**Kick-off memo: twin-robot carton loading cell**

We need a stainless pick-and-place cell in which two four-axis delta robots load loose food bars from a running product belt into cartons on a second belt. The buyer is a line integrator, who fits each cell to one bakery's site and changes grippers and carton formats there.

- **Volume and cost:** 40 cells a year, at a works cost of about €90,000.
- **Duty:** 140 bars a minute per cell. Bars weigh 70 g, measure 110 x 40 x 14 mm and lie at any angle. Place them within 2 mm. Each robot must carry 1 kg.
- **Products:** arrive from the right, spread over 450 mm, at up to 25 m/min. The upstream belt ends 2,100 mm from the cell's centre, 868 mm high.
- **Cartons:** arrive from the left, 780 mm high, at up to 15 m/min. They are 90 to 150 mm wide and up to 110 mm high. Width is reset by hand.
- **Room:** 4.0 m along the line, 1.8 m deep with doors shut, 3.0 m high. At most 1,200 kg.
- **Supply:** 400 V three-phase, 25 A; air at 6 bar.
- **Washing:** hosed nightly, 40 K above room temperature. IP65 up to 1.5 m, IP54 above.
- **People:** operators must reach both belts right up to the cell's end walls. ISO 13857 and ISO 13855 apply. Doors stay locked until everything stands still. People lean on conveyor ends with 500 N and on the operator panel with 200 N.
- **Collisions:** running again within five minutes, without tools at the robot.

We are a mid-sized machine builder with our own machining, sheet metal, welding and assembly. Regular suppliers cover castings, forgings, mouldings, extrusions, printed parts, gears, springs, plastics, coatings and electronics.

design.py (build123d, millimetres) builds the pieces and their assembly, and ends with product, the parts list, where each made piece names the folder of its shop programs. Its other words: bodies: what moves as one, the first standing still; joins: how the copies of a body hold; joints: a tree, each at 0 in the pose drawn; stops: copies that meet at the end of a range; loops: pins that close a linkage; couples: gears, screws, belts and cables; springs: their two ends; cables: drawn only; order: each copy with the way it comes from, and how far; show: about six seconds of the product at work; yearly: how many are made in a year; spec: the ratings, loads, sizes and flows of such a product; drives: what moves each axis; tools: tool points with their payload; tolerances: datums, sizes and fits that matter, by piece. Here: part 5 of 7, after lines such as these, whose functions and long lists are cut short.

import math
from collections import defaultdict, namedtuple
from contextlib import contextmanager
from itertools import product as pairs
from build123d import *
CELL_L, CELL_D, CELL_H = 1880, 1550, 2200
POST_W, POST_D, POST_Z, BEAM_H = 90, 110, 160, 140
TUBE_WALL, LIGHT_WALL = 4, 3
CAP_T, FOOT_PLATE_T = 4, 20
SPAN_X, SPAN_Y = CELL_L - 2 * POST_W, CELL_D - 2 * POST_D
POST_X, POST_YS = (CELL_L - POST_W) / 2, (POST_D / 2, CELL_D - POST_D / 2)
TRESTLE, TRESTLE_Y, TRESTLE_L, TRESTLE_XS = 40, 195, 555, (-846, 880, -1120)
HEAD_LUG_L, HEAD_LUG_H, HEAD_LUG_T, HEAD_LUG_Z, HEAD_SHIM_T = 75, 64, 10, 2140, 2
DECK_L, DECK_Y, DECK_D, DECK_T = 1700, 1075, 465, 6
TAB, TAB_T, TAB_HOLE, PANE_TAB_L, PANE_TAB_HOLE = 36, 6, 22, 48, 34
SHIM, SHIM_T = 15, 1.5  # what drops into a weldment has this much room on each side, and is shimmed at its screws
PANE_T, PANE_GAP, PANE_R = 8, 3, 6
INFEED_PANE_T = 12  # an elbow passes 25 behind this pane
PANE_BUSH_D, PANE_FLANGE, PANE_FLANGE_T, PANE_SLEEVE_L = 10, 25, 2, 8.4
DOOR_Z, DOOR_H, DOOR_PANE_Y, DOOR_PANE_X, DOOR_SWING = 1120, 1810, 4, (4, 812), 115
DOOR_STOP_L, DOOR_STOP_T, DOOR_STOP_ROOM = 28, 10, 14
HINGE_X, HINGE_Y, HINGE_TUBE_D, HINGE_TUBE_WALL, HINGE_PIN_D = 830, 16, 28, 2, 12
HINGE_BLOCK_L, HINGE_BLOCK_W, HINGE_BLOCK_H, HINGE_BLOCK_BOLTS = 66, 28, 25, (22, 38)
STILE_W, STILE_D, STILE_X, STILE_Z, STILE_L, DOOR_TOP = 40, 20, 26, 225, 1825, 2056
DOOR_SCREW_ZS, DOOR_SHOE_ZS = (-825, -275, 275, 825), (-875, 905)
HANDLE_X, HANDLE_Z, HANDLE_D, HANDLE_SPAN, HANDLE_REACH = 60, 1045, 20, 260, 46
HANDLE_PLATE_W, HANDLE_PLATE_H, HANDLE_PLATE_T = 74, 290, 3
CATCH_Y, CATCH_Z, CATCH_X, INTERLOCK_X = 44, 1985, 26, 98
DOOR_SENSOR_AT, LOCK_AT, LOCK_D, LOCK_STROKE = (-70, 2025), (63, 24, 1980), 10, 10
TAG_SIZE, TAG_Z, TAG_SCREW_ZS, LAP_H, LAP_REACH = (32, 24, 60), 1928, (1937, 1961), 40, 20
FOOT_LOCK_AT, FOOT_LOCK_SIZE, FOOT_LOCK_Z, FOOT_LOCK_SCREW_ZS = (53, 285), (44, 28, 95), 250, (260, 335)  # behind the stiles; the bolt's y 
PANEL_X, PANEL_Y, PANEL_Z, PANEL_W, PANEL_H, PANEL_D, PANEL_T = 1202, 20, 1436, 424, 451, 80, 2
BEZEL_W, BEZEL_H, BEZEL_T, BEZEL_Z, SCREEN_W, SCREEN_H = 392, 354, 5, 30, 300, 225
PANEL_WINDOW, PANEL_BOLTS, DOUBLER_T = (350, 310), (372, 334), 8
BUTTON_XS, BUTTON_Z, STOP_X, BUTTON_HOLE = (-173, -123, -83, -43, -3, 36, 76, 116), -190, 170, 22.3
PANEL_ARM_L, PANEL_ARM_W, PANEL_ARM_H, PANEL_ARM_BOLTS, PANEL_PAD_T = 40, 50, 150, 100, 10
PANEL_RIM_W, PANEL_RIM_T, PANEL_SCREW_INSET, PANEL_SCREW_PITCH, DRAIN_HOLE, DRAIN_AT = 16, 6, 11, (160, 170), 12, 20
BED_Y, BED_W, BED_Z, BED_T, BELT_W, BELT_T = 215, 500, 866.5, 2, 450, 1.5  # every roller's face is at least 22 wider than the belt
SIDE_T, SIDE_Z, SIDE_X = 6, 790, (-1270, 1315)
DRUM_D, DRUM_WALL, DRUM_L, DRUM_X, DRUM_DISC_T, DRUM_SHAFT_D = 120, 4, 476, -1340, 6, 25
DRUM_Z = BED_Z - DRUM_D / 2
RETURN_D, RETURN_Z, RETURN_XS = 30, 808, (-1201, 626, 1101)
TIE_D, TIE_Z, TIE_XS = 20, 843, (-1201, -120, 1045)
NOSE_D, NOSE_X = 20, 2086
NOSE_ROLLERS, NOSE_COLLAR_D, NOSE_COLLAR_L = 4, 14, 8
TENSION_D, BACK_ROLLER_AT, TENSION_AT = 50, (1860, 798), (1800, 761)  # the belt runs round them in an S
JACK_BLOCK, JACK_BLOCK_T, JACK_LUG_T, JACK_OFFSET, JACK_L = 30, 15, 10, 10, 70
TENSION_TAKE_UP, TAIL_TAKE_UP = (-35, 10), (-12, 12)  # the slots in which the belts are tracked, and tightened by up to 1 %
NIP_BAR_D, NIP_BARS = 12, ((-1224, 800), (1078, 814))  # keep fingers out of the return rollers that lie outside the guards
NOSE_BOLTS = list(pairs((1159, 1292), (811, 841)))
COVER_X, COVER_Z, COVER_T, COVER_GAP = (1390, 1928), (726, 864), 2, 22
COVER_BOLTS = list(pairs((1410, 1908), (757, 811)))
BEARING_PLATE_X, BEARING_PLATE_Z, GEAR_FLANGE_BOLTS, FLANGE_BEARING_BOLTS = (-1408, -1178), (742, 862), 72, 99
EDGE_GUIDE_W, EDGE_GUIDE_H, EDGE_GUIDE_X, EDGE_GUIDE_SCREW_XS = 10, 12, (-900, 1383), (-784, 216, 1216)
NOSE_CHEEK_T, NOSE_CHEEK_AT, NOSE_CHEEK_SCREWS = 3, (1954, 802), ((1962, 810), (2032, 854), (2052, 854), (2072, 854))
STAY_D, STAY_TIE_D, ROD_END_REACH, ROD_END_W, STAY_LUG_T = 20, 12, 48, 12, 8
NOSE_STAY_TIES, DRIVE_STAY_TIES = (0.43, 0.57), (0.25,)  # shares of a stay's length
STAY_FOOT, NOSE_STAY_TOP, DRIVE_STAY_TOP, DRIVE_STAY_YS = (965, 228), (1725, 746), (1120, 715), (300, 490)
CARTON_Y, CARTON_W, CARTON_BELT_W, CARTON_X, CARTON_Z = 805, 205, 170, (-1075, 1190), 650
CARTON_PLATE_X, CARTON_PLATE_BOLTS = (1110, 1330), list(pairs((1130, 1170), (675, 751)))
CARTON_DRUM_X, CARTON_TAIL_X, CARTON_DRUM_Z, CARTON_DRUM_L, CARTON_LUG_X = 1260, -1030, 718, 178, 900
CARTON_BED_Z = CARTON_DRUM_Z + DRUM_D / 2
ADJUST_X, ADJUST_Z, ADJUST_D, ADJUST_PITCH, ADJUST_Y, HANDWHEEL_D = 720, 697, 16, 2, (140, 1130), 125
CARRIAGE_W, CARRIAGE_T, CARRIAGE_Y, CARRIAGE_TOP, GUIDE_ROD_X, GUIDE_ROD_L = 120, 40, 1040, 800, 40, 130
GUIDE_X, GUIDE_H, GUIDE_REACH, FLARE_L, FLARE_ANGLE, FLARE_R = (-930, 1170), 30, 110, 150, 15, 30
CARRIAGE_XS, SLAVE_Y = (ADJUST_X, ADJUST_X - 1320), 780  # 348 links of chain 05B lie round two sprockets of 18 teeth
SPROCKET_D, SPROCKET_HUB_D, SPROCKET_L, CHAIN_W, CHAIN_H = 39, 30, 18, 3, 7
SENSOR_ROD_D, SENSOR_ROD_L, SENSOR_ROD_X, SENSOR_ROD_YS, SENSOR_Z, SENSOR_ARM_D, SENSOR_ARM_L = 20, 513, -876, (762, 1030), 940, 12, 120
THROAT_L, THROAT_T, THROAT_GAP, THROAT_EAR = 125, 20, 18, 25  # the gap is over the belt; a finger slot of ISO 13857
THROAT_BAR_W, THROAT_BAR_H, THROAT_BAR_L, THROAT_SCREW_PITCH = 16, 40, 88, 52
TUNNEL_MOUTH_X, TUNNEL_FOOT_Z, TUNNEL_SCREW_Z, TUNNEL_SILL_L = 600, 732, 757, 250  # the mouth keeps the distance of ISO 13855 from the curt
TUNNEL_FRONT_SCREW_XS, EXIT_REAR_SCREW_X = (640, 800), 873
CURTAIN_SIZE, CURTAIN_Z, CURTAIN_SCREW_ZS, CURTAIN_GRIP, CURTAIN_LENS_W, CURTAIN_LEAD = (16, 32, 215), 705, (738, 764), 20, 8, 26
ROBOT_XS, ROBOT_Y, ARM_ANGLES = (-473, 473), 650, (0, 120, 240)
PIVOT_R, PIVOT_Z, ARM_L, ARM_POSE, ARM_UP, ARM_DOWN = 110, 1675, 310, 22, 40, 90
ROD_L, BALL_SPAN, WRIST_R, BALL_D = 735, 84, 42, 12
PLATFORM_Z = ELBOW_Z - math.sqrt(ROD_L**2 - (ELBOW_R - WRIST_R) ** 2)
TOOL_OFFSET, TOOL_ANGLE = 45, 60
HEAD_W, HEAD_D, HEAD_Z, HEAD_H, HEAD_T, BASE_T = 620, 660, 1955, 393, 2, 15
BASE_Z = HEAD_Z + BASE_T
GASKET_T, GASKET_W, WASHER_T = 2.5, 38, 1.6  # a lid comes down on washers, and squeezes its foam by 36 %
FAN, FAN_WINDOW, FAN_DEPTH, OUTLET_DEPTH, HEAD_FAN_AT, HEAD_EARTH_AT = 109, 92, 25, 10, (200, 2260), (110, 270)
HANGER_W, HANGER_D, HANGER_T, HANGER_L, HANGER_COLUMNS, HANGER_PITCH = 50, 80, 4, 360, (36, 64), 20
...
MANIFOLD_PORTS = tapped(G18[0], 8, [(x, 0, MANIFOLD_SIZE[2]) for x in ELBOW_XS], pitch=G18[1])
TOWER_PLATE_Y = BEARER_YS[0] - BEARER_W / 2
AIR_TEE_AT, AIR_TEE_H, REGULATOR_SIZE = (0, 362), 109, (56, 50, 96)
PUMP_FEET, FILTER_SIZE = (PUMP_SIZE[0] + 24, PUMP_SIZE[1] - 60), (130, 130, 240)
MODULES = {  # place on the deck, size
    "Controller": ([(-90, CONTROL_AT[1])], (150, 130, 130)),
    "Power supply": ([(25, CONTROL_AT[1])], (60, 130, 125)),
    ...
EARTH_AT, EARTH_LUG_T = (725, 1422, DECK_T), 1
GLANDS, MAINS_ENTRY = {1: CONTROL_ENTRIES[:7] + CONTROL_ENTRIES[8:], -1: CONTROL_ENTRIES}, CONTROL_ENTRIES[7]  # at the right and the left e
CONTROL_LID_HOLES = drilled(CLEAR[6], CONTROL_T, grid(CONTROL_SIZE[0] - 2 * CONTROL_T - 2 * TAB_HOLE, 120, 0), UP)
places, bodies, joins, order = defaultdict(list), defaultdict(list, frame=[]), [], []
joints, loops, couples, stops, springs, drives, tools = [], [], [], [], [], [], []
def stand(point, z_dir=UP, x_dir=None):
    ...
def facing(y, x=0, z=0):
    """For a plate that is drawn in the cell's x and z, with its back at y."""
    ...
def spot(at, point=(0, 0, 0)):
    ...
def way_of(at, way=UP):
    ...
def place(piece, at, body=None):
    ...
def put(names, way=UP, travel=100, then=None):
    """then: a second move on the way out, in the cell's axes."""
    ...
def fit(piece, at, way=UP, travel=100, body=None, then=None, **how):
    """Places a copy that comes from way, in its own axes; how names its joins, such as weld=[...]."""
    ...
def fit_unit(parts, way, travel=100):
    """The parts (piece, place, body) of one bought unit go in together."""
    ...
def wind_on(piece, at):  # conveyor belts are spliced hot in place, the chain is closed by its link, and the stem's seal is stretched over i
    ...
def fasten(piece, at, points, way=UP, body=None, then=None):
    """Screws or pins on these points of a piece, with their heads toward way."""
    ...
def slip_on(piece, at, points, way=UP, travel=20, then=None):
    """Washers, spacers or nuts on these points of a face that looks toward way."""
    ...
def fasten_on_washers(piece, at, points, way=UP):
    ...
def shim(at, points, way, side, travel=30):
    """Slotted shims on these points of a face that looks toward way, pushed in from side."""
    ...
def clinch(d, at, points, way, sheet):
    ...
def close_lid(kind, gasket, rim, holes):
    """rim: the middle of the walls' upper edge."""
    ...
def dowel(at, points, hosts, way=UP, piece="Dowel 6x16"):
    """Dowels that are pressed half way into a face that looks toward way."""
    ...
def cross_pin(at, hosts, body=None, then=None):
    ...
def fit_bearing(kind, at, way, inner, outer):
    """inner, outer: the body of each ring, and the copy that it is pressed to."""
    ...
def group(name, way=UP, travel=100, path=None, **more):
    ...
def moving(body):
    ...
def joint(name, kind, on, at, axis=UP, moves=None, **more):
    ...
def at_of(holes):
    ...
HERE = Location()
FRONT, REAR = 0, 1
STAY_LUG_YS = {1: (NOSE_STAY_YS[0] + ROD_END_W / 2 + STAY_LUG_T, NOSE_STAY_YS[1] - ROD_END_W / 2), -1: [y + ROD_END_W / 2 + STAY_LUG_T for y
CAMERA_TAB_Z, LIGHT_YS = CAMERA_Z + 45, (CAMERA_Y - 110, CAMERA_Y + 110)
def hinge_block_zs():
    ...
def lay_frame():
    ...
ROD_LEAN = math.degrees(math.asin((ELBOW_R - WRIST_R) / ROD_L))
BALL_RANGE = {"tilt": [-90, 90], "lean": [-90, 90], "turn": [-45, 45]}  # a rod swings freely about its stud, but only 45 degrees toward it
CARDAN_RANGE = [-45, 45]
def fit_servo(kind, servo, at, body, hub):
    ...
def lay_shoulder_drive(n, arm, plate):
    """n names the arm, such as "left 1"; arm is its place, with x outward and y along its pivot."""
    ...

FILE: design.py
def lay_upper_arm(n, arm, rack):
    link = arm * Pos(PIVOT_R, 0, PIVOT_Z) * Rot(0, -ARM_POSE, 0)
    eyes = [link * stand((0, s * (EYE_Y + PIVOT_FLANGE[1] - PIVOT_BEARING[2]), 0), (0, s, 0)) for s in SIDES]
    with group(f"{n} arm", DOWN, 80), moving(f"{n} arm"):
        casting = fit("Upper arm", link)
        for eye, s in zip(eyes, SIDES):
            fit_bearing("Pivot bearing", eye, UP, ("frame", None), (f"{n} arm", casting))
            fit("Ball stud", link * stand((ARM_L, s * LOBE_W / 2, 0), (0, s, 0), PX), UP, 20)
    for eye in eyes:
        fit("Pivot spacer", eye * Pos(0, 0, PIVOT_BEARING[2]), way_of(eye.inverse(), DOWN), 30)
        fit("Pivot screw", eye * Pos(0, 0, PIVOT_BEARING[2] + PIVOT_SPACER_L - PIVOT_SHOULDER) * Rot(180, 0, 0), UP, 40)
    with moving(f"{n} arm"):
        pin = link * stand((LUG_AT[0], RACK_PIN_L / 2, LUG_AT[1]), PY)
        fit("Rack pin", pin, UP, RACK_PIN_L + 14)
        slip_on("Washer M6", pin, [(0, 0, -RACK_PIN_L)], DOWN, 14)
        slip_on("Lock nut M6", pin, [(0, 0, -RACK_PIN_L - WASHER_T)], DOWN, 14)
    # The controller keeps the platform within 500 of the axis (450 at the top, 330 toward the end guard) and over the belts, and eases 1 kg to 6 g
    # beyond 400; it keeps the tool 10 clear of throats and tunnels. Only one arm at a time goes far down: with all three, the tool meets a belt
    # long before the rotary shaft is out
    joint(f"{n} shoulder", "hinge", "frame", link, PY, f"{n} arm", range=[ARM_POSE - ARM_UP, ARM_POSE + ARM_DOWN])
    loops.append({"between": [f"{n} rack", f"{n} arm"], "at": spot(rack), "axis": way_of(rack, PY)})


def fit_cardan(at, way, upper, cross, lower):
    """The upper yoke's ears lie on the y axis of at, the lower yoke's on its x axis."""
    return fit_unit([("Cardan yoke", at, upper), ("Cardan cross", at, cross), ("Cardan yoke", at * stand((0, 0, 0), DOWN, PY), lower)], way, 30)


def lay_head(n, axis, path):
    base, tub = axis * Pos(0, 0, HEAD_Z), axis * Pos(0, 0, HEAD_Z)
    arms = [(f"{n} {k + 1}", axis * Rot(0, 0, a)) for k, a in enumerate(ARM_ANGLES)]
    with group(f"{n} head", path=path):
        plate = fit("Base plate", base)
        racks = [lay_shoulder_drive(name, arm, plate) for name, arm in arms]
        dowel(base, at_of(TUB_RIM_HOLES), [plate], DOWN)
        with group(f"{n} tub", DOWN, 220):
            casting = fit("Tub", tub)
            for hole in STOP_HOLES:
                stop = tub * stand(tuple(Vector(hole.at) + Vector(hole.along) * (HUB_FLOOR + 2)), tuple(-Vector(hole.along)))
                fit("Stop cap", stop * Pos(0, 0, STOP_L), UP, 20, press=[fit("Stop rod", stop, UP, 20, glue=[casting])])
        for a in LEG_ANGLES:
            leg = axis * Rot(0, 0, a) * Pos(LEG_R, 0, LEG_Z)
            with group(f"{n} leg {a}", DOWN, 40):
                column = fit("Leg", leg)
                dowel(leg, at_of(LEG_TOP_HOLES), [column])
                dowel(leg, at_of(LEG_FOOT_HOLES), [column], DOWN)
                fit("Pivot block", leg, DOWN, 30)
        fasten("Cap screw M12x300", base, at_of(TIE_HOLES))
        for (name, arm), rack in zip(arms, racks):
            lay_upper_arm(name, arm, rack)
        bulkhead = leg * Pos(0, 0, -BLOCK_H - BULKHEAD_T)
        with group(f"{n} bulkhead", DOWN, 60):
            fit("Bulkhead plate", bulkhead)
            # Air for a mechanical gripper and a second vacuum channel end here under caps.
            for hole, kind, capped in zip(BULKHEAD_HOLES, ("Air", "Vacuum", "Vacuum"), ((-1.5,), (), (-1.5, 1.6))):
                union = fit(f"{kind} union", bulkhead * Pos(hole.at), UP, 50)
                slip_on(f"{kind} union nut", bulkhead, [(*hole.at[:2], 0)], DOWN, 40)
                for end in capped:
                    fit(f"{kind} cap", bulkhead * Pos(hole.at) * stand((0, 0, end * round(hole.d)), (0, 0, end)), UP, 15, press=[union])
        fasten("Cap screw M5x12", bulkhead, on_top(BULKHEAD_SCREWS, 0), DOWN)

        gearbox = axis * Pos(0, 0, BASE_Z)
        with group(f"{n} rotary drive", UP, 150):
            _, output, sun = fit_unit([("Rotary gearbox case", gearbox, "frame"), ("Rotary gearbox output", gearbox, f"{n} top yoke"), ("Rotary gearbox input", gearbox * ROTARY_MOTOR, f"{n} rotary rotor")], UP)
            cardan = axis * Pos(0, 0, CARDAN_Z)
            yoke, _, lower = fit_cardan(cardan, DOWN, f"{n} top yoke", f"{n} top cross", f"{n} shaft tube")
            cross_pin(cardan * stand((0, 0, CARDAN_PIN_AT), PX), [yoke, output], f"{n} top yoke")
        fasten("Cap screw M5x20", gearbox, grid(ROTARY_BOLTS, ROTARY_BOLTS, 8), then=(0, 0, 350))
        stator, rotor = fit_servo("Rotary motor", ROTARY_SERVO, gearbox * ROTARY_MOTOR, f"{n} rotary rotor", sun)
        joint(f"{n} rotation", "hinge", "frame", cardan, UP, f"{n} top yoke", range=[-180, 180])
        joint(f"{n} top cross", "hinge", f"{n} top yoke", cardan, PY, range=CARDAN_RANGE)
        joint(f"{n} shaft tube", "hinge", f"{n} top cross", cardan, PX, range=CARDAN_RANGE)
        couples.append({"follows": f"{n} rotary rotor", "drive": f"{n} rotation", "ratio": ROTARY_RATIO, "between": [sun, output], "unit": True})
        # 200 W: 0.64 N m at 3000 rpm; its drive limits the peak to what shaft and belt bear
        drives.append({"joint": f"{n} rotation", "by": [stator, rotor], "rated": 3, "peak": 4, "speed": 3600})

        for x in DRIVE_XS:
            fit("Servo drive", gearbox * Pos(x, DRIVE_Y))
        fasten("Cap screw M4x12", gearbox, [q for x in DRIVE_XS for q in module_screws(DRIVE_SIZE, (x, DRIVE_Y), 3)])
        put([place("Board spacer", gearbox * Pos(q)) for q in grid(*BOARD_BOLTS, 0, BOARD_AT)], UP, 30)
        fit("Brake board", gearbox * Pos(*BOARD_AT, BOARD_LIFT))
        fasten("Cap screw M3x20", gearbox, grid(*BOARD_BOLTS, BOARD_LIFT + BOARD_T, BOARD_AT))
        fit_earth(gearbox * Pos(HEAD_EARTH_AT))
        lay_head_case(n, base)
    for s, k in pairs(SIDES, SIDES):
        y = k * (HEAD_D / 2 + HANGER_COLUMNS[0])
        fit("Head shim", axis * stand((s * HEAD_W / 2, y, HEAD_LUG_Z), (s, 0, 0), (0, -k, 0)), PX, 50)
        fasten_on_washers("Hex bolt M8x20", axis, [(s * (HEAD_W / 2 - HANGER_T), y, HEAD_LUG_Z + z) for z in HANGER_BOLT_ZS], (-s, 0, 0))
    return lower


def fit_earth(at):  # on bare metal
    fit("Earth lug", at, UP, 250)
    fit("Earth stud", at * Pos(0, 0, EARTH_LUG_T), UP, 250)


def fit_vents(places_on_wall, wall):
    for piece, at in zip(("Filter fan", "Outlet filter"), places_on_wall):
        fit(piece, at, UP, FAN_DEPTH + 5, snap=[wall])


def lay_head_case(n, base):
    with group(f"{n} case", UP, 450):
        walls = {-1: fit("Head front wall", base)}
        walls[1] = fit("Head rear wall", base * Rot(0, 0, 180), NY, weld=[walls[-1]])
        for s, k in pairs(SIDES, SIDES):
            fit("Hanger", base * stand((s * HEAD_W / 2, k * HEAD_D / 2, HANGER_Z - HEAD_Z), (0, 0, -s * k), (-s, 0, 0)), PY, weld=[walls[k]])
        for x, y in LID_SCREWS:
            s = math.copysign(1, y)
            fit("Tab", base * stand((x, y + s * TAB_HOLE, HEAD_H - TAB_T), UP, (0, -s, 0)), weld=[walls[s]])
        plug = base * stand((PLUG_AT[0], HEAD_D / 2, PLUG_AT[1] - HEAD_Z), PY, NX)
        clinch(4, plug, grid(*PLUG_BOLTS, -HEAD_T), DOWN, walls[1])
        fit("Head connector", plug)
        fasten("Cap screw M4x10", plug, grid(*PLUG_BOLTS, 5))
        fit_vents([base * stand((s * HEAD_FAN_AT[0], HEAD_D / 2, HEAD_FAN_AT[1] - HEAD_Z), PY, NX) for s in (1, -1)], walls[1])
    for s in SIDES:
        for way in ((0, s, 0), (s, 0, 0)):
            shim(base, [h.at for h in BASE_EDGE_HOLES if Vector(h.along) == -Vector(way)], way, DOWN)
    for s in SIDES:
        fasten("Hex bolt M6x20", base, [(k * x, s * (HEAD_D / 2 + HANGER_T), BASE_T / 2) for x in HANGER_SCREW_XS for k in SIDES], (0, s, 0))
        fasten("Button screw M6x16", base, [(s * HEAD_W / 2, y, BASE_T / 2) for y in SIDE_SCREW_YS], (s, 0, 0))
    close_lid("Head lid", "Lid gasket", base * Pos(0, 0, HEAD_H), LID_HOLES)


def lay_rotary_shaft(n, axis, yoke):
    plug = axis * Pos(0, 0, CARDAN_Z - CARDAN_L)
    tube = plug * Pos(0, 0, -PLUG_COLLAR - SHAFT_L)
    bar = axis * Pos(0, 0, LOW_CARDAN_Z + CARDAN_L)
    with group(f"{n} shaft", path=[(0, 0, -280), (0, -800, 0)]):
        with moving(f"{n} shaft bar"):
            inner = fit("Shaft bar", bar)
            sleeve = fit("Shaft sleeve", tube, UP, HEXAGON_L, f"{n} shaft tube")
            piston = fit("Shaft piston", bar * Pos(0, 0, HEXAGON_L))
            fasten("Cap screw M4x16", bar, [(0, 0, HEXAGON_L + PISTON_L)])
        with moving(f"{n} shaft tube"):
            outer = fit("Shaft tube", tube, UP, SHAFT_L, press=[sleeve])
            for s in SIDES:
                fasten("Button screw M3x6", tube, [(0, s * SLEEVE_D / 2, SLEEVE_SCREW_Z)], (0, s, 0))
            end = fit("Shaft plug", plug)
            cross_pin(plug * stand((0, 0, -PLUG_COLLAR - PLUG_L / 2), PX), [outer, end])
    cross_pin(plug * stand((0, 0, CARDAN_SEAT / 2), PY), [yoke, end], f"{n} shaft tube", (0, 0, -500))
    screw_head = bar.position.Z + HEXAGON_L + PISTON_L + 4
    free = min(tube.position.Z - SLEEVE_GUIDE - bar.position.Z, plug.position.Z - PLUG_COLLAR - PLUG_L - screw_head)  # the platform rises 60.5 to the buffers
    joint(f"{n} shaft bar", "slide", f"{n} shaft tube", tube, DOWN, range=[-math.floor(free), math.floor(bar.position.Z + HEXAGON_L - tube.position.Z)])
    return inner


def fit_pulley(piece, shaft, r, way):
    """shaft: its place, with the flat toward +x."""
    pulley = fit(piece, shaft * Pos(0, 0, PULLEY_Z), way, 50)
    for angle, seat in zip(PULLEY_SCREW_ANGLES, (r - FLAT_DEPTH, r)):
        fasten("Set screw M4x5", shaft * Rot(0, 0, angle), [(seat + 5, 0, FLAT_Z)], PX)
    return pulley

def lay_platform(n, axis, bar):
    platform, plate, cardan = axis * Pos(0, 0, PLATFORM_Z), axis * Pos(0, 0, TOOL_PLATE_Z), axis * Pos(0, 0, LOW_CARDAN_Z) * Rot(0, 0, 90)
    stem, bridge, turned = plate * Pos(TOOL_AT), plate * BRIDGE_AT, Rot(0, 0, 90)
    here, spindle, tool = f"{n} platform", f"{n} spindle", f"{n} tool"
    with group(here, DOWN, 30), moving(here):
        carrier = fit("Tool plate", plate)
        fit_bearing("Stem bearing", stem * Pos(0, 0, STEM_SHOULDER_Z), UP, (tool, None), (here, carrier))
        dowel(bridge, on_top(BRIDGE_DOWELS, 0), [carrier], DOWN, "Dowel 3x10")
        ring, _ = fit_bearing("Spindle bearing", plate * Pos(0, 0, TOOL_PLATE_T - SPINDLE_BEARING[2]), UP, (spindle, None), (here, carrier))
        with moving(spindle):
            axle = fit("Spindle", plate * Rot(0, 0, 180), press=[ring])
            driver = fit_pulley("Spindle pulley", plate * Rot(0, 0, 180), SPINDLE_R, DOWN)
        with group(f"{n} stem", DOWN, 40):
            stirrup = fit("Stem bridge", bridge)
            lower, _ = fit_bearing("Bridge bearing", stem * Pos(0, 0, -BRIDGE_GAP - BRIDGE_BEARING[2]), UP, (tool, None), (here, stirrup))
            with moving(tool):
                fit("Tool stem", stem * turned, DOWN, 50, press=[lower])
                fit("Stem spacer", stem * Pos(0, 0, -BRIDGE_GAP), UP, 40)
                driven = fit_pulley("Stem pulley", stem * turned, STEM_D / 2, UP)
            belt = fit("Tool belt", plate * Pos(0, 0, FLAT_Z - TOOL_BELT_W / 2), UP, 40)
        fasten("Cap screw M4x30", bridge, on_top(BRIDGE_SCREWS, -BRIDGE_H), DOWN)
        with moving(tool):
            wind_on("Stem seal", stem * Pos(0, 0, sum(SEAL_Z) / 2))
        inlet = stem * Pos(0, 0, TOOL_PLATE_T) * Rot(0, 0, TOOL_ANGLE)
        with group(f"{n} inlet", UP, 30):
            housing = fit("Vacuum inlet", inlet)
            fit("Hose tail", inlet * stand((INLET_D / 2, 0, INLET_PORT_Z), PX), UP, 20, glue=[housing])
        fasten("Cap screw M3x25", inlet, grid(0, INLET_BOLTS, INLET_H))
        put([place("Pillar", plate * Pos(*q, TOOL_PLATE_T)) for q in PILLARS], UP, 40)
        with group(f"{n} star", UP, 40):
            star = fit("Platform", platform)
            ring, _ = fit_bearing("Spindle bearing", platform * Pos(0, 0, -PLATFORM_T / 2), DOWN, (spindle, None), (here, star))
            for hole in PLATFORM_STUD_HOLES:
                fit("Ball stud", platform * stand(hole.at, tuple(-Vector(hole.along))), UP, 14)
        joins.append([ring, axle, "press"])
        fasten("Cap screw M4x45", plate, on_top(PILLARS, 0), DOWN)
        upper, _, lower = fit_cardan(cardan, UP, f"{n} shaft bar", f"{n} low cross", spindle)
        cross_pin(cardan * stand((0, 0, -CARDAN_PIN_AT), PY), [lower, axle], spindle)
        with moving(tool):
            cups = stem * Pos(0, 0, STEM_FLANGE_Z - CUP_BAR_H)
            with group(f"{n} gripper", DOWN, 20):
                holder = fit("Cup bar", cups)
                fit("Gripper seal", cups * Pos(0, 0, CUP_BAR_H - (CUP_BAR_SEAT + STEM_PILOT_L) / 2), UP, 20)
                fasten("Set screw M6x6", cups, [(CUP_BAR_L / 2, 0, CUP_BAR_WAY_Z)], PX)
                put([place("Suction cup", cups * Pos(q)) for q in grid(CUP_SPAN, 0, 0)], DOWN, 20)
            fasten("Set screw M5x10", cups, [(PILOT_FLAT_DEPTH - STEM_D / 2 - 10, 0, CUP_BAR_CLAMP_Z)], NX)
    cross_pin(cardan * stand((0, 0, CARDAN_PIN_AT), PX), [upper, bar], f"{n} shaft bar")
    joint(spindle, "hinge", here, plate)
    joint(f"{n} low cross", "hinge", spindle, cardan, PX, range=CARDAN_RANGE)
    loops.extend({"between": [f"{n} low cross", f"{n} shaft bar"], "at": spot(cardan, (0, s * (CARDAN_D / 2 - 2), 0)), "axis": way_of(cardan, PY)} for s in SIDES)
    joint(tool, "hinge", here, stem)
    couples.append({"follows": tool, "drive": spindle, "between": [driven, driver], "belt": belt})
    tools.append({"on": holder, "at": spot(cups, (0, 0, -CUP_H)), "payload_kg": 1})


def rod_place(axis, angle, side):
    """The lower ball of a rod, with z along the rod and y along the studs."""
    return axis * Rot(0, 0, angle) * Pos(WRIST_R, side * BALL_SPAN / 2, PLATFORM_Z) * Rot(0, ROD_LEAN, 0)


def lay_rods(n, axis):
    """The sockets are glued in with epoxy in a jig, which sets each rod's length within 0.1."""
    for k, a in enumerate(ARM_ANGLES):
        pins = {}
        for s, side in zip(SIDES, "ab"):
            name = f"{n} rod {k + 1}{side}"
            wrist = rod_place(axis, a, s)
            with group(name, path=[way_of(wrist, (0, 14 * s, 0)), way_of(wrist, (150, 0, 0))]), moving(name):
                tube = fit("Rod tube", wrist * Pos(0, 0, SOCKET_L))
                for z in HOSE_CLIP_ATS[::-1] if (k, s) == (0, 1) else ():
                    fit("Hose clip", wrist * Pos(0, 0, z), DOWN, z, press=[tube])
                for end, way in ((0, UP), (ROD_L, DOWN)):
                    socket = wrist * stand((0, 0, end), way, (0, -s, 0))
                    cup = fit("Socket", socket, DOWN, 40, glue=[tube])
                    fit("Liner", socket * stand((0, 0, 0), PX), UP, 20, press=[cup])
                    fit("Spring anchor", socket * stand((ANCHOR_OFFSET, -ANCHOR_L / 2, SPRING_AT), PY, PX), UP, 20, press=[cup])
            joint(name, "ball", f"{n} {k + 1} arm", wrist * Pos(0, 0, ROD_L), range=BALL_RANGE)
            if (k, s) == (0, -1):
                joint(f"{n} platform", "ball", name, wrist, range=BALL_RANGE)
            else:
                loops.append({"between": [name, f"{n} platform"], "type": "ball", "at": spot(wrist), "axis": way_of(wrist)})
            pins[s] = name, wrist
        (first, a_end), (second, b_end) = pins[-1], pins[1]
        for z in (SPRING_AT, ROD_L - SPRING_AT):
            hook = (0, ANCHOR_OFFSET, z)
            coil = fit("Rod spring", a_end * stand(hook, PY, PX), PX, 40, first)
            springs.append({"copy": coil, "from": [first, spot(a_end, hook)], "to": [second, spot(b_end, (hook[0], -hook[1], z))]})


# ---------------------------------------------------------------- conveyors
def bolt_both_sides(piece, points, front, rear, how=fasten):
    for y, way in ((front, NY), (rear, PY)):
        how(piece, HERE, [(x, y, z) for x, z in points], way)


def bolt_to_lugs(points, front, rear, side=UP, travel=300):
    """The shims are pushed in from side."""
    for x, z in points:
        for y, way in ((front, NY), (rear, PY)):
            shim(HERE, [(x, y, z)], way, side, travel)
        bolt_both_sides("Hex bolt M6x16", [(x, z)], front - SHIM_T - TAB_T, rear + SHIM_T + TAB_T, fasten_on_washers)


def fit_roller(kind, name, x, z, y, way):
    at = stand((x, y, z), PY, PX)
    shell = fit_unit([(f"{kind} axle", at, "frame"), (kind, at, name)], way, 200)[1]
    joint(name, "hinge", "frame", at)
    return shell


def lay_drum(name, kind, shaft, at, width, length, gearmotor, size):
    """at: the drum's axis, where it meets the gearmotor's flange; z points backward."""
    case, hollow = fit_unit([(f"{kind} gearmotor", gearmotor, "frame"), (f"{kind} gearmotor output", gearmotor, name)], NY)
    fasten("Hex bolt M8x16", gearmotor, grid(GEAR_FLANGE_BOLTS, GEAR_FLANGE_BOLTS, -SIDE_T), DOWN)
    start = stand(spot(at, (0, 0, -shaft[0])), PY, way_of(gearmotor, PX))
    with group(name, PY, 200), moving(name):
        axle = fit("Drum shaft" if kind == "Product" else "Carton drum shaft", start)
        tube = at * Pos(0, 0, (width - length) / 2)
        discs = [fit("Drum disc", tube * Pos(0, 0, z), way, 300, weld=[axle]) for z, way in ((2, DOWN), (length - 2 - DRUM_DISC_T, UP))]
        shell = fit("Drum" if kind == "Product" else "Carton drum", tube, UP, length + 100, weld=discs)
        fit("Drum key", start * stand((DRUM_SHAFT_D / 2 - DRUM_KEY_DEPTH, 0, shaft[3]), PX, UP), UP, 10, press=[axle])
    joint(name, "hinge", "frame", at)
    drives.append({"joint": name, "by": [case, hollow], **size})
    return shell


def lock_to_shaft(at, hole, body):
    fasten("Set screw M4x4", at, [(DRUM_SHAFT_D / 2 + 4, 0, hole[0].at[2])], PX, body)


def fit_rear_plate(piece, plate, name, at):
    """With the drum's flange bearing at at; the plate comes off with it, and lets the drum out."""
    with group(f"{name} plate", PY):
        fit(piece, plate)
        fasten("Hex bolt M10x35", at, grid(FLANGE_BEARING_BOLTS, 0, -SIDE_T), DOWN)
        fit_unit([("Flange bearing", at, "frame"), ("Bearing insert", at * Rot(0, 0, -90), name)], PY)
        slip_on("Lock nut M10", at, grid(FLANGE_BEARING_BOLTS, 0, 13))
    lock_to_shaft(at * Rot(0, 0, -90), INSERT_HOLE, name)


def fit_encoder(name, at):
    fit_unit([("Belt encoder", at, "frame"), ("Belt encoder hub", at, name)], PY)
    lock_to_shaft(at, ENCODER_HOLE, name)
    fasten("Cap screw M5x55", at, [(0, TETHER_AT, ENCODER_Z[0] + 3)])


def lay_nose(front, rear):
    """front, rear: the outsides of its plates. Gives each roller with its joint, and whether it runs on the belt's back."""
    inner, (take_up_x, take_up_z) = front + SIDE_T, TENSION_AT
    lug_x = take_up_x + TENSION_TAKE_UP[1] + JACK_BLOCK / 2
    sheet = fit("Nose bed", Pos(0, BED_Y, SIDE_TOP))
    for s, y, back in zip(SIDES, (front, rear), (inner, rear)):
        plate = fit("Nose plate", facing(back), NY, weld=[sheet])
        fit("Jack lug", stand((lug_x, y, take_up_z), PX, (0, s, 0)), PX, 40, weld=[plate])
        for seat in FLOOR_SEATS:
            fit("Tab", Pos(0, y - s * SIDE_T, 0) * seat * stand((0, 0, COVER_T), UP, (0, -s, 0)), PX, 40, weld=[plate])
    for y in NOSE_RIB_YS:
        fit("Nose rib", facing(inner + y + SIDE_T / 2), NY, weld=[sheet])
    for x, z in NOSE_TIES:
        fit("Nose tie", stand((x, inner, z), PY, PX), PY, 25, then=(-160, 0, -130))
    wrapped = (("back roller", BACK_ROLLER_AT, True), ("tension roller", TENSION_AT, False))
    rollers = [(fit_roller("Tension roller", name, *at, inner, DOWN), name, crossed) for name, at, crossed in wrapped]
    axle = stand((NOSE_X, inner, NOSE_Z), PY, PX)
    parts = [("Nose roller", axle * Pos(0, 0, 2 + k * NOSE_PITCH), f"nose roller {k + 1}") for k in range(NOSE_ROLLERS)]
    for shell, (_, at, name) in zip(fit_unit([("Nose roller axle", axle, "frame"), *parts], PX)[1:], parts):
        joint(name, "hinge", "frame", at)
        rollers.append((shell, name, False))
    for y, way in ((front, UP), (rear + NOSE_CHEEK_T, DOWN)):
        fit("Nose cheek", facing(y), way, 30)
    for piece, points in (("Button screw M4x8", NOSE_CHEEK_SCREWS), ("Hex bolt M8x20", NOSE_TIES[1:]), ("Button screw M6x20", [(NOSE_X, NOSE_Z)])):
        bolt_both_sides(piece, points, front - NOSE_CHEEK_T, rear + NOSE_CHEEK_T)
    bolt_both_sides("Hex bolt M8x20", [NOSE_TIES[0], BACK_ROLLER_AT], front, rear)
    for s, y in zip(SIDES, (front, rear)):
        jack = stand((take_up_x, y, take_up_z), (0, s, 0), PX)
        fit("Jack block", jack, UP, 30)
        fasten("Hex bolt M8x35", jack, at_of(JACK_BLOCK_HOLE))
        slip_on("Nut M8", jack, [(lug_x + JACK_LUG_T - take_up_x, 0, JACK_OFFSET)], PX)
        fasten(f"Hex bolt M8x{JACK_L}", jack, [(JACK_BLOCK / 2 + JACK_L, 0, JACK_OFFSET)], PX)
    return rollers


def lay_product_conveyor():
    front, rear, inner = BED_Y, BED_Y + BED_W, BED_Y + SIDE_T
    with group("product conveyor", path=[(0, 0, 110), (-3300, 0, 0)]):
        bed = fit("Bed", Pos(0, front, SIDE_TOP))
        rails = [fit("Side rail", facing(y), NY, weld=[bed]) for y in (inner, rear)]
        guide = stand((EDGE_GUIDE_X[0], rear - EDGE_GUIDE_W / 2, BED_Z + EDGE_GUIDE_H / 2), PX, PY)
        fit("Edge guide", guide, PY, weld=[bed])
        for s, (k, y) in pairs(SIDES, enumerate(THROAT_BAR_YS)):
            fit("Throat bar", stand((s * THROAT_BAR_X - THROAT_BAR_L / 2, y, THROAT_Z - THROAT_BAR_H / 2), PX, PY), PY, weld=[rails[k]])
        for x, z in NIP_BARS:
            fit("Nip bar", stand((x, inner, z), PY, PX), PY, weld=rails)
        trestle = fit("Trestle", stand((TRESTLE_XS[2], TRESTLE_Y, SIDE_Z - TRESTLE / 2), PY, PX), PY, weld=rails)
        for y in STAY_LUG_YS[-1]:
            fit("Stay lug", stand((TRESTLE_XS[2], y, SIDE_Z - TRESTLE), NY, DOWN), PX, 40, weld=[trestle])
        fasten("Button screw M6x10", guide, at_of(EDGE_GUIDE_HOLES), PY)
        with group("nose", PX, 250):
            rollers = lay_nose(inner, rear - SIDE_T)
        bolt_both_sides("Hex bolt M6x12", NOSE_BOLTS, front, rear)
        for x in TIE_XS:
            fit("Tie bar", stand((x, inner, TIE_Z), PY, PX), PY)
        rollers += [(fit_roller("Return roller", f"return roller {k + 1}", x, RETURN_Z, inner, DOWN), f"return roller {k + 1}", True) for k, x in enumerate(RETURN_XS)]
        bolt_both_sides("Hex bolt M8x20", [(x, TIE_Z) for x in TIE_XS[1:]] + [(x, RETURN_Z) for x in RETURN_XS[1:]], front, rear)
        fit("Bearing plate", facing(front))
        # 0.37 kW at 80 rpm
        drum = lay_drum("product drum", "Product", PRODUCT_SHAFT, stand((DRUM_X, front - SIDE_T, DRUM_Z), PY, PX), BED_W + 2 * SIDE_T, DRUM_L, facing(front - SIDE_T, DRUM_X, DRUM_Z), {"rated": 38, "peak": 70, "speed": 480})
        end = stand((DRUM_X, rear + SIDE_T, DRUM_Z), PY, NX)
        fit_rear_plate("Bearing plate", facing(rear + SIDE_T), "product drum", end)
        bolt_both_sides("Hex bolt M8x25", [(RETURN_XS[0], RETURN_Z), (TIE_XS[0], TIE_Z)], front - SIDE_T, rear + SIDE_T)
        bolt_both_sides("Hex bolt M6x12", BEARING_PLATE_BOLTS, front - SIDE_T, rear + SIDE_T)
        fit_encoder("product drum", end)
    bolt_to_lugs([(x, LUG_BOLT_Z) for x in TRESTLE_XS[:2]], front, rear, NX, 120)
    lay_stays("Nose", 1, NOSE_STAY_TOP, NOSE_STAY_YS, NOSE_STAY_TIES)
    lay_stays("Drive", -1, DRIVE_STAY_TOP, DRIVE_STAY_YS, DRIVE_STAY_TIES)
    for s, y in zip(SIDES, (inner, rear - SIDE_T)):
        cover = stand((COVER_MIDDLE, y + s * (COVER_GAP + COVER_T), 0), UP, (-s, 0, 0))
        slip_on("Cover spacer", HERE, [(x, y, z) for x, z in COVER_BOLTS], (0, s, 0), 30)
        fit("Nose cover", cover, NY)
        fasten("Hex bolt M6x30", cover, at_of(COVER_HOLES), NY)
    belt = wind_on("Product belt", facing(front + BED_W / 2))
    floor = Pos(0, front + BED_W / 2, 0)
    fit("Nose floor", floor, DOWN, 130, then=(750, 0, 0))
    for seat in FLOOR_SEATS:
        fasten("Button screw M6x10", floor * seat, FLOOR_SCREWS, DOWN)
    couples.extend({"follows": name, "drive": "product drum", "between": [shell, drum], "belt": belt, "crossed": crossed} for shell, name, crossed in rollers)


def lay_stays(kind, s, top, ys, ties):
    foot, top = Vector(s * STAY_FOOT[0], 0, STAY_FOOT[1]), Vector(s * top[0], 0, top[1])
    line, length = (top - foot).normalized(), ROUNDS[f"{kind} stay"][1]
    ladder = Plane(foot, x_dir=Vector(PY).cross(line), z_dir=line).location
    with group(f"{kind} stays", path=[way_of(ladder, (s * 120, 0, 0))]):
        bars = [fit(f"{kind} stay", ladder * Pos(0, y, ROD_END_REACH)) for y in ys]
        for z in [ROD_END_REACH + round(share * length) for share in ties]:
            fit(f"{kind} stay tie", ladder * stand((0, ys[0] + STAY_D / 2, z), PY, PX), PX, weld=bars if s < 0 else [])
            for side, y in zip(SIDES, ys) if s > 0 else ():
                fasten("Hex bolt M6x30", ladder, [(0, y + side * STAY_D / 2, z)], (0, side, 0))
        for z, eye, way in ((ROD_END_REACH, 0, DOWN), (ROD_END_REACH + length, (top - foot).length, UP)):
            slip_on("Thin nut M12", ladder, [(0, y, z) for y in ys], way)
            for y in ys:
                fit("Rod end", ladder * Pos(0, y, eye) * Rot(0, 180 * (way == UP), 0), DOWN, 40)
    for y, way in zip(ys, (NY, PY if s > 0 else NY)):
        for q, t in ((foot, STAY_LUG_T), (top, SIDE_T if s > 0 else STAY_LUG_T)):
            eye = stand((q.X, y, q.Z), way)
            fasten("Hex bolt M10x35", eye, [(0, 0, ROD_END_W / 2)])
            slip_on("Lock nut M10", eye, [(0, 0, -ROD_END_W / 2 - t)], DOWN)


def fit_spindle(piece, at, length, rings):
    """A spindle of the carton guide, through its rings (piece, y of the rear face); gives it and the last ring."""
    seats = [facing(y, at.position.X, ADJUST_Z) * Rot(0, 0, -90) for _, y in rings]
    names = [fit(ring, seat, PX, 60) for (ring, _), seat in zip(rings, seats)]
    screw = fit(piece, at, DOWN, length)
    for seat in seats:
        fasten("Set screw M6x6", seat, [(ADJUST_D / 2 + 6, 0, 6)], PX)
    return screw, names[-1]


def lay_carton_conveyor():
    """The frame is welded and pickled first; the drive is bolted on."""
    front, rear = CARTON_Y, CARTON_Y + CARTON_W
    with group("carton conveyor", path=[(0, 0, 160), (2200, 0, 0)]):
        bed = fit("Carton bed", Pos(0, front, CARTON_BED_Z - BED_T))
        sides = [fit("Carton side", facing(y), NY, weld=[bed]) for y in (front + SIDE_T, rear)]
        fit("Carton fence", stand((CARTON_BED_X[0], front + SIDE_T, CARTON_BED_Z + GUIDE_H / 2), PX, PY), PY, weld=[bed])
        for s in SIDES:
            fit("Tunnel sill", stand((s * TUNNEL_MOUTH_X, rear - SIDE_T, CARTON_BED_Z + FLATS["Tunnel sill"][1] / 2), (s, 0, 0), (0, s, 0)), PY, weld=[bed])
        fit("Carton bearing plate", facing(front))
        fasten("Hex bolt M8x16", facing(front), on_top(CARTON_PLATE_BOLTS, SIDE_T))
        flange = (CARTON_DRUM_X, front - SIDE_T, CARTON_DRUM_Z)
        # 0.18 kW at 53 rpm
        drum = lay_drum("carton drum", "Carton", CARTON_SHAFT, stand(flange, PY, PX), CARTON_W + 2 * SIDE_T, CARTON_DRUM_L, stand(flange, NY, DOWN), {"rated": 28, "peak": 50, "speed": 320})
        end = stand((CARTON_DRUM_X, rear + SIDE_T, CARTON_DRUM_Z), PY, NX)
        fit_rear_plate("Carton bearing plate", facing(rear + SIDE_T), "carton drum", end)
        fasten("Hex bolt M8x16", facing(rear + SIDE_T), on_top(CARTON_PLATE_BOLTS, 0), DOWN)
        fit_encoder("carton drum", end)
        tail = fit_roller("Tail roller", "tail roller", CARTON_TAIL_X, CARTON_DRUM_Z, front + SIDE_T, NX)
        bolt_both_sides("Hex bolt M8x20", [(CARTON_TAIL_X, CARTON_DRUM_Z)], front, rear, fasten_on_washers)
        for x in CARRIAGE_XS:
            fit("Adjuster bush", facing(front, x, ADJUST_Z), UP, 20, press=sides[:1])
        for x, z in GUIDE_ROD_BOLTS:
            fit("Guide rod", stand((x, rear, z), PY, PX))
        fasten("Hex bolt M8x20", HERE, [(x, rear - SIDE_T, z) for x, z in GUIDE_ROD_BOLTS], NY)
        with moving("carton guide"):
            nuts = [fit("Carriage", facing(CARRIAGE_Y + CARRIAGE_T, x, ADJUST_Z), DOWN, 120) for x in CARRIAGE_XS]
        ends = [fit("Guide stop", facing(rear + GUIDE_ROD_L + SIDE_T, x, ADJUST_Z), DOWN) for x in CARRIAGE_XS]
        fasten("Hex bolt M8x20", HERE, [(x, rear + GUIDE_ROD_L + SIDE_T, z) for x, z in GUIDE_ROD_BOLTS], PY)
        slave = stand((CARRIAGE_XS[1], SLAVE_Y, ADJUST_Z), PY, PX)
        with moving("slave spindle"):
            screw, sprocket = fit_spindle("Slave spindle", slave, SLAVE_L, (("Set collar", front + SIDE_T + 12.1), ("Sprocket", front - 1.1)))
    bolt_to_lugs(CARTON_LUG_BOLTS, front, rear)
    with moving("carton guide"):
        arms = [Pos(x, CARRIAGE_Y + CARRIAGE_T / 2, CARRIAGE_TOP) for x in CARRIAGE_XS]
        with group("carton guide", path=[(0, 0, 60), (0, -100, 0), (2500, 0, 0)]):
            rail = fit("Guide rail", stand((GUIDE_X[1], CARRIAGE_Y - GUIDE_REACH - SIDE_T / 2, CARRIAGE_TOP + SIDE_T / 2), UP, NX))
            for arm in arms:
                fit("Guide arm", arm, PY, weld=[rail])
            for x in (-SHUTTER_X, SHUTTER_X - LIGHT_WALL):
                fit("Guide shutter", stand((x, 0, 0), PX, PY), PX, weld=[rail])
        for arm in arms:
            fasten("Hex bolt M6x20", arm, on_top(GUIDE_ARM_SCREWS, SIDE_T))
    couples.append({"follows": "tail roller", "drive": "carton drum", "between": [tail, drum], "belt": wind_on("Carton belt", facing(front + CARTON_W / 2))})
    travel = [rear - CARRIAGE_Y, rear + GUIDE_ROD_L - CARRIAGE_Y - CARRIAGE_T]
    joint("slave spindle", "hinge", "frame", slave * Pos(0, 0, front - SLAVE_Y))
    joint("carton guide", "slide", "frame", Pos(ADJUST_X + GUIDE_ROD_X, CARRIAGE_Y + CARRIAGE_T / 2, ADJUST_Z), PY, range=travel)
    stops.extend({"joint": "carton guide", "at": end, "between": [nuts[0], other]} for end, other in zip(travel, (sides[1], ends[0])))
    couples.append({"follows": "carton guide", "drive": "slave spindle", "ratio": -ADJUST_PITCH / 360, "between": [nuts[1], screw]})
    return nuts[0], sprocket, travel


def lay_adjuster(nut, driven, travel):
    with group("adjuster bracket", NY):
        bracket = fit("Adjuster bracket", facing(BED_Y))
        fit("Adjuster bush", stand((ADJUST_X, BED_Y, ADJUST_Z), PY), UP, 20, press=[bracket])
    fasten("Hex bolt M6x12", HERE, [(x, BED_Y - SIDE_T, z) for x, z in ADJUST_BOLTS], NY)
    spindle = stand((ADJUST_X, ADJUST_Y[0], ADJUST_Z), PY, PX)
    with moving("handwheel"):
        screw, driver = fit_spindle("Adjuster spindle", spindle, ADJUST_L, (("Set collar", BED_Y + 13.1), ("Sprocket", CARTON_Y - 1.1)))
    chain = wind_on("Guide chain", facing(CARTON_Y - 1.1 - SPROCKET_L + CHAIN_W / 2))
    couples.append({"follows": "slave spindle", "drive": "handwheel", "between": [driven, driver], "belt": chain})
    indicator = facing(BED_Y - SIDE_T, ADJUST_X, ADJUST_Z)
    fit("Position indicator", indicator)
    fasten("Cap screw M4x30", indicator, [(0, 32, 24)])
    wheel = facing(ADJUST_Y[0] + 30, ADJUST_X, ADJUST_Z)
    fit("Handwheel", wheel, body="handwheel")
    fasten("Set screw M6x8", wheel, [(ADJUST_D / 2 + 8, 0, 8)], PX, "handwheel")
    joint("handwheel", "hinge", "frame", spindle * Pos(0, 0, BED_Y - ADJUST_Y[0]), range=[-end * 360 / ADJUST_PITCH for end in travel[::-1]])
    couples.append({"follows": "carton guide", "drive": "handwheel", "ratio": -ADJUST_PITCH / 360, "between": [nut, screw]})

def lay_tunnels():
    front, rear = CARTON_Y, CARTON_Y + CARTON_W
    for s, tunnel in zip(SIDES, ("Entry tunnel", "Exit tunnel")):
        fit(tunnel, HERE, UP, 200)
        shim(HERE, [(s * x, front, TUNNEL_SCREW_Z) for x in TUNNEL_FRONT_SCREW_XS], NY, DOWN, 40)
        fasten_pane("Button screw M6x20", HERE, [(s * x, front - SHIM_T - PANE_T, TUNNEL_SCREW_Z) for x in TUNNEL_FRONT_SCREW_XS], NY)
        fasten_pane("Button screw M6x16", HERE, [(TUNNEL_REAR_SCREW_XS[s], rear + PANE_T, TUNNEL_SCREW_Z)], PY, then=(-s * 70, 0, 0))
        for piece, at in (("Curtain sender", facing(front, s * CURTAIN_X)), ("Curtain receiver", stand((s * CURTAIN_X, rear, 0), PY, NX))):
            fit(piece, at, PY, CURTAIN_SIZE[2])
            screws = [place("Cap screw M4x25", at * Pos(0, z, CURTAIN_GRIP)) for z in CURTAIN_SCREW_ZS]
            put(screws, way_of(at, UP), 40, (s * 50, 0, 0))


def lay_throats():
    for s in SIDES:
        at = stand((0, 0, THROAT_Z + THROAT_T * (s < 0)), (0, 0, s), (s, 0, 0))
        fit("Product throat", at, (0, 0, s))
        fasten_pane("Cap screw M6x35", at, on_top(THROAT_SLOTS + THROAT_HOLES, THROAT_T * (s > 0)), (0, 0, s), "Throat bush")


def lay_light_barrier():
    for s, y in zip(SIDES, SENSOR_ROD_YS):
        clamp = Pos(SENSOR_ROD_X, y, SENSOR_Z) * Rot(0, 0, 90 - 90 * s)
        fit("Cross clamp", clamp, UP, 240)
        fasten("Set screw M6x8", clamp, [(0, -SENSOR_ROD_D / 2 - 8, 0)], NY)
        line = y + s * CLAMP_SPAN
        fit("Sensor arm", stand((SENSOR_ROD_X - 30, line, SENSOR_Z), PX))
        fasten("Set screw M6x8", clamp, [(0, CLAMP_SPAN, SENSOR_ARM_D / 2 + 8)])
        eye = Pos(SENSOR_ROD_X + SENSOR_ARM_L - 55, line, SENSOR_Z) * Rot(0, 0, 90 + 90 * s)
        fit("Photo eye", eye, (-s, 0, 0), 60)
        fasten("Set screw M6x8", eye, [(0, 0, SENSOR_ARM_D / 2 + 8)])


# ---------------------------------------------------------------- roof, panel, guards and doors
def valve_place(rack, x):
    return facing(TOWER_PLATE_Y, rack + x, CELL_H + VALVE_Z)


def manifold_place(rack):
    return Pos(rack + MANIFOLD_X, TOWER_PLATE_Y + VALVE_RACK_D / 2 + 2, CELL_H + VALVE_RACK_H)


def lay_roof(beams, walls):
    deck, plate = Pos(0, 0, CELL_H + DECK_T), Pos(0, 0, CELL_H + TOWER_PLATE[2])
    for rack in VALVE_RACK_XS:
        rail, s = Pos(rack, TOWER_PLATE_Y + VALVE_RACK_T, CELL_H + VALVE_Z), math.copysign(1, rack)
        with group(f"vacuum rail {rack}", (s, 0, 0), 450):
            fit("Vacuum rail", rail)
            for piece, end in (("Rail plug", s), ("Trunk tail", -s)):
                slip_on(piece, rail, [(VACUUM_RAIL_X[end > 0], GALLERY_Y, 0)], (end, 0, 0))
        slip_on("Port seal", rail, [(x, -VALVE_RACK_T / 2, 0) for x in VALVE_XS], NY)
        for x in VALVE_XS:
            fit_unit([(f"Valve {part}", valve_place(rack, x), "frame") for part in ("body", "cover", "coil")], NY)
            fasten("Cap screw M5x65", valve_place(rack, x), on_top(VALVE_SCREWS, VALVE_SIZE[1] + 3))
        fit("Manifold", manifold_place(rack))
        fasten("Cap screw M5x50", manifold_place(rack), on_top(MANIFOLD_SCREWS, MANIFOLD_SIZE[2]))
        put([place("Air fitting", manifold_place(rack) * Pos(q)) for q in at_of(MANIFOLD_PORTS)], UP, 20)
    fit("Air tee", plate * Pos(AIR_TEE_AT))
    fit("Signal tower", plate * Pos(0, TOWER_Y))
    for piece, at in (("Lock nut M8", AIR_TEE_AT), ("Tower nut", (0, TOWER_Y))):
        slip_on(piece, plate, [(*at, -TOWER_PLATE[2])], DOWN, 30, then=(0, 350, 0))
    fit("Regulator", plate * Pos(REGULATOR_AT))
    fasten("Cap screw M4x8", plate, module_screws(REGULATOR_SIZE, REGULATOR_AT, 3))
    fit_earth(deck * Pos(EARTH_AT[:2]))
    fit("Vacuum pump", deck * Pos(PUMP_AT))
    fasten("Hex bolt M6x12", deck, grid(*PUMP_FEET, 5, PUMP_AT))
    for piece, (spots, size) in {**MODULES, "Vacuum filter": ([FILTER_AT], FILTER_SIZE)}.items():
        for at in spots:
            fit(piece, deck * Pos(at), UP, 250)
            fasten("Cap screw M4x8", deck, module_screws(size, at, 3))
    box, wall = deck * Pos(CONTROL_AT), CONTROL_SIZE[0] / 2
    for end, piece, nut, entries in [*[(s, "Cable gland", "Gland nut", GLANDS[s]) for s in SIDES], (1, "Mains socket", "Button ring", [MAINS_ENTRY])]:
        slip_on(piece, box * Rot(0, 0, 90 - 90 * end), [(wall, *q) for q in entries], PX)
        slip_on(nut, box * Rot(0, 0, 90 - 90 * end), [(wall - CONTROL_T, *q) for q in entries], NX, 45, then=(0, 0, 250))
    fit_vents([deck * stand((x, CONTROL_AT[1] + CONTROL_SIZE[1] / 2, CONTROL_FAN_Z), PY, NX) for x in CONTROL_FAN_XS], walls[REAR])
    for s, piece, beam in zip(SIDES, ("Beam plug", "Beam grommet"), beams):
        fit(piece, stand((s * POST_X, BEAM_ENTRY_Y, CELL_H - TUBE_WALL), UP, PY), UP, 15, snap=[beam])
    close_lid("Control lid", "Control gasket", box * Pos(0, 0, CONTROL_SIZE[2]), CONTROL_LID_HOLES)


def lay_vision():
    for piece, y in (("Camera", CAMERA_Y), *[("Light bar", y) for y in LIGHT_YS]):
        hung = Pos(SPAN_X / 2 - TAB_HOLE, y, CAMERA_TAB_Z)
        fit(piece, hung, DOWN, 300)
        fasten("Button screw M6x16", hung, [(0, 0, TAB_T)])


def lay_panel(post, cap):
    case = stand((PANEL_X, PANEL_Y, PANEL_Z), PY, NX)
    fit("Beam grommet", stand((POST_X, POST_D, CELL_H - BEAM_H / 2), NY, DOWN), UP, POST_D / 2 - 2, then=(0, 0, 120), snap=[post])
    fit("Cap plug", Pos(POST_X, POST_YS[FRONT], CELL_H - CAP_T), UP, 15, snap=[cap])
    fit("Beam grommet", stand((CELL_L / 2 - TUBE_WALL, PANEL_ARM_Y, PANEL_Z), PX, PY), UP, 25, snap=[post])
    fit("Panel arm", stand((CELL_L / 2 + PANEL_PAD_T, PANEL_ARM_Y, PANEL_Z), PX, PY))
    with group("panel case", PX):
        shell = fit("Panel case", case)
        doubler = case * stand((PANEL_W / 2 - PANEL_T, 0, PANEL_D / 2), NX, UP)
        fit("Panel doubler", doubler, UP, 20, weld=[shell], then=(0, 100, 0))
        fit("Panel rim", case * Pos(0, 0, PANEL_D - PANEL_RIM_T), UP, 20, weld=[shell])
    fit("Case grommet", doubler * Pos(0, 0, -PANEL_T), UP, 30, then=(0, 100, 0), snap=[shell])
    fit("Drain plug", case * stand((0, PANEL_T - PANEL_H / 2, DRAIN_AT), NY), UP, 15, snap=[shell])
    fasten_on_washers("Cap screw M8x60", doubler, grid(0, PANEL_ARM_BOLTS, DOUBLER_T))
    joins.append([*fit_unit([(piece, case * Pos(0, BEZEL_Z), "frame") for piece in ("Touch panel", "Screen")], NY), "glue"])
    fasten("Cap screw M4x6", case, on_top(TOUCH_SCREWS, PANEL_T))
    for piece, x in zip(["Door button"] + ["Push button"] * 4 + ["Start button", "Stop button", "Key switch", "Emergency stop"], (*BUTTON_XS, STOP_X)):
        button = facing(PANEL_Y, PANEL_X + x, PANEL_Z + BUTTON_Z)
        if x == STOP_X:
            fit("Stop collar", button)
        fit(piece, button * Pos(0, 0, 1.5 * (x == STOP_X)))
        slip_on("Button ring", button, [(0, 0, -PANEL_T)], DOWN, 60)
    slip_on("Washer M6", case, on_top(PANEL_BACK_SCREWS, PANEL_D))
    back = case * Pos(0, 0, PANEL_D + WASHER_T)
    with group("panel back", PY):
        fit("Panel gasket", back * Pos(0, 0, -GASKET_T), DOWN, 40, glue=[fit("Panel back", back)])
    fasten("Button screw M6x10", back, at_of(PANEL_BACK_HOLES))


def fasten_pane(screw, at, points, way, bush="Pane bush", then=None):
    """points: on the pane's face that looks toward way."""
    slip_on(bush, at, points, way, then=then)
    fasten(screw, at, [tuple(Vector(q) + Vector(way) * PANE_FLANGE_T) for q in points], way, then=then)


def lay_guards():
    upper = {-1: ("Upper guard", UPPER_GUARD_SCREWS, PANE_T), 1: ("Infeed guard", INFEED_GUARD_SCREWS, INFEED_PANE_T)}
    for s in SIDES:
        for piece, screws, t in (upper[s], ("Middle guard", MIDDLE_GUARD_SCREWS, PANE_T), ("Lower guard", LOWER_GUARD_SCREWS, PANE_T)):
            at = stand((s * (CELL_L / 2 - PANE_T + t / 2) - t / 2, 0, 0), PX, PY)
            fit(piece, at, (0, 0, s), t + 4, then=(0, 0, -240) if piece == "Middle guard" else None)
            screw, bush = ("Button screw M6x16", "Pane bush") if t == PANE_T else ("Button screw M6x20", "Long pane bush")
            for column in sorted({y for y, _ in screws}):
                fasten_pane(screw, at, [(y, z, t * (s > 0)) for y, z in screws if y == column], (0, 0, s), bush)
    for piece, screws in (("Rear guard", REAR_GUARD_SCREWS), ("Lower rear guard", LOWER_REAR_GUARD_SCREWS)):
        fit(piece, facing(CELL_D), DOWN)
        fasten_pane("Button screw M6x16", facing(CELL_D), on_top(screws, 0), DOWN)


def lay_doors(posts):
    catch = facing(CATCH_Y)
    for piece, (x, z) in (("Door catch", (-CATCH_X, CATCH_Z)), ("Door catch", (CATCH_X, CATCH_Z)), ("Door sensor", DOOR_SENSOR_AT)):
        fit(piece, catch * Pos(x, z))
        fasten("Cap screw M4x12", catch, [(x, z, 6)])
    lock = fit_unit([("Interlock", catch, "frame"), ("Interlock bolt", Pos(LOCK_AT), "lock bolt")], NY)
    fasten("Cap screw M4x25", catch, on_top(INTERLOCK_SCREWS, 20))
    joint("lock bolt", "slide", "frame", Pos(LOCK_AT) * Pos(0, 0, LOCK_L), range=[0, LOCK_STROKE])
    bolt = stand((LOCK_STROKE, *FOOT_LOCK_AT), NX)
    foot_lock = fit_unit([("Foot lock", facing(FOOT_LOCK_BACK), "frame"), ("Foot lock bolt", bolt, "foot bolt")], NY)
    fasten("Cap screw M4x25", facing(FOOT_LOCK_BACK), on_top(FOOT_LOCK_SCREWS, FOOT_LOCK_GRIP))
    joint("foot bolt", "slide", "frame", bolt * Pos(0, 0, LOCK_L), range=[0, LOCK_STROKE])
    stops.extend({"joint": name, "at": end, "between": unit[::-1]} for name, unit in (("lock bolt", lock), ("foot bolt", foot_lock)) for end in (0, LOCK_STROKE))
    back = DOOR_PANE_Y + PANE_T
    for k, (s, name) in enumerate(zip(SIDES, ("left door", "right door"))):
        hinge = Pos(s * HINGE_X, HINGE_Y, DOOR_Z)
        blocks = [stand((s * HINGE_X, HINGE_Y, z), UP, (-s, 0, 0)) for z in hinge_block_zs()]
        with group(name, NY, 200, aside={lock[1]: (0, 0, LOCK_STROKE), foot_lock[1]: (-LOCK_STROKE, 0, 0)}):
            with moving(name):
                tube = fit("Hinge tube", hinge * Pos(0, 0, -DOOR_H / 2))
                for way in (DOWN, UP):
                    fit("Hinge pin", hinge * stand((0, 0, way[2] * DOOR_H / 2), way), weld=[tube])
                    lug = fit("Door stop", hinge * stand((0, 0, (way[2] * (DOOR_H - DOOR_STOP_T - 2) - s * DOOR_STOP_T) / 2), (0, 0, s), (-s, 0, 0)), PX, 30, weld=[tube])
                for z in DOOR_SCREW_ZS:
                    fit("Pane tab", stand((s * DOOR_TAB_X, back, DOOR_Z + z), PY, (-s, 0, 0)), PX, 30, weld=[tube])
                pane = stand((0, back if s > 0 else DOOR_PANE_Y, DOOR_Z), (0, -s, 0), (s, 0, 0))
                sheet = fit("Door pane", pane, (0, 0, s))
                with group(f"{name} stile", PY):
                    edge = Pos(s * STILE_X, back + STILE_D / 2, STILE_Z)
                    stile = fit("Lock stile" if s > 0 else "Door stile", edge)
                    joins.extend([nut, stile, "crimp"] for nut in slip_on("Rivet nut", edge, at_of(STILE_HOLES), NY))
                    if s > 0:
                        tag = Pos(STILE_X + STILE_W / 2, back, TAG_Z)
                        fit("Interlock tag", tag, PX, 30)
                        fasten("Cap screw M4x30", tag, TAG_SCREWS, PX)
                        tongue = stand((STILE_X - STILE_W / 2 - LIGHT_WALL, 0, 0), PX, PY)
                        fit("Lock tongue", tongue, DOWN, 30)
                        fasten("Button screw M4x8", tongue, on_top(TONGUE_SCREWS, 0), DOWN)
                    for z in LAP_ZS if s < 0 else ():
                        lap = edge * Pos(STILE_W / 2, 0, z - STILE_Z)
                        fit("Door lap", lap, PX, 30)
                        fasten("Button screw M4x8", lap * Pos(LIGHT_WALL, 0), at_of(LAP_HOLES), PX)
                for screw, x in (("Button screw M6x25", STILE_X), ("Button screw M6x16", DOOR_TAB_X - PANE_TAB_HOLE)):
                    fasten_pane(screw, HERE, [(s * x, DOOR_PANE_Y, DOOR_Z + z) for z in DOOR_SCREW_ZS], NY)
                slip_on("Pane sleeve", HERE, [(s * x, back, DOOR_Z + z) for x, z in SHOE_SCREWS], NY)
                for x, z in SHOE_SCREWS:
                    fit("Door shoe", stand((s * x, back - PANE_SLEEVE_L, DOOR_Z + z), NY, (s, 0, 0)))
                fasten("Button screw M6x25", HERE, [(s * x, back - PANE_SLEEVE_L - HANDLE_PLATE_T, DOOR_Z + z) for x, z in SHOE_SCREWS], NY)
                grip = stand((s * HANDLE_X, DOOR_PANE_Y, HANDLE_Z), NY, (s, 0, 0))
                fit("Handle plate", grip)
                fit("Handle", grip * Pos(0, 0, HANDLE_PLATE_T))
                fasten_pane("Button screw M6x25", grip, grid(0, HANDLE_SPAN, -PANE_T), DOWN)
                if s < 0:
                    fit("Door tag", stand((DOOR_SENSOR_AT[0], back, DOOR_SENSOR_AT[1]), PY, PX), UP, 30, glue=[sheet])
            fit("Hinge shim", hinge * Pos(0, 0, DOOR_H / 2), UP, 30)
            for at, way in zip(blocks, (UP, DOWN)):
                with group(f"{name} block {way[2]}", (0, 0, -way[2]), 40):
                    fit("Hinge bush", at * stand((0, 0, way[2] * HINGE_BLOCK_H / 2), way), UP, 30, press=[fit("Hinge block", at)])
        fasten("Cap screw M6x35", HERE, [(s * (HINGE_X - x), HINGE_Y - HINGE_BLOCK_W / 2, z) for x in HINGE_BLOCK_BOLTS for z in hinge_block_zs()], NY)
        first = {"lock bolt": LOCK_STROKE, "foot bolt": LOCK_STROKE} | ({"right door": DOOR_SWING} if s < 0 else {})
        joint(name, "hinge", "frame", hinge, (0, 0, s), range=[0, DOOR_SWING], after=first, holds_by="hand")  # shut, it is held by its magnet
        stops.extend([{"joint": name, "at": 0, "between": [stile, f"Door catch-{k + 1}"]}, {"joint": name, "at": DOOR_SWING, "between": [lug, posts[k]]}])


ROBOTS = {name: Pos(x, ROBOT_Y, 0) for name, x in zip(("left", "right"), ROBOT_XS)}
roof_seats = lay_frame()
lay_vision()
# The heads come in through the door opening and are lifted into place, the right one first.
top_yokes = {name: lay_head(name, ROBOTS[name], [(0, 0, -480), (shift, 0, 0), (0, -1400, 0)]) for name, shift in (("right", -100), ("left", 20))}
adjuster = lay_carton_conveyor()
lay_tunnels()
lay_product_conveyor()
lay_throats()
lay_adjuster(*adjuster)
lay_light_barrier()
for name, axis in ROBOTS.items():
    lay_platform(name, axis, lay_rotary_shaft(name, axis, top_yokes[name]))
    lay_rods(name, axis)
lay_roof(*roof_seats)
lay_panel("Panel post-1", "Panel post cap-1")
lay_guards()
lay_doors(("Post-1", "Panel post-1"))
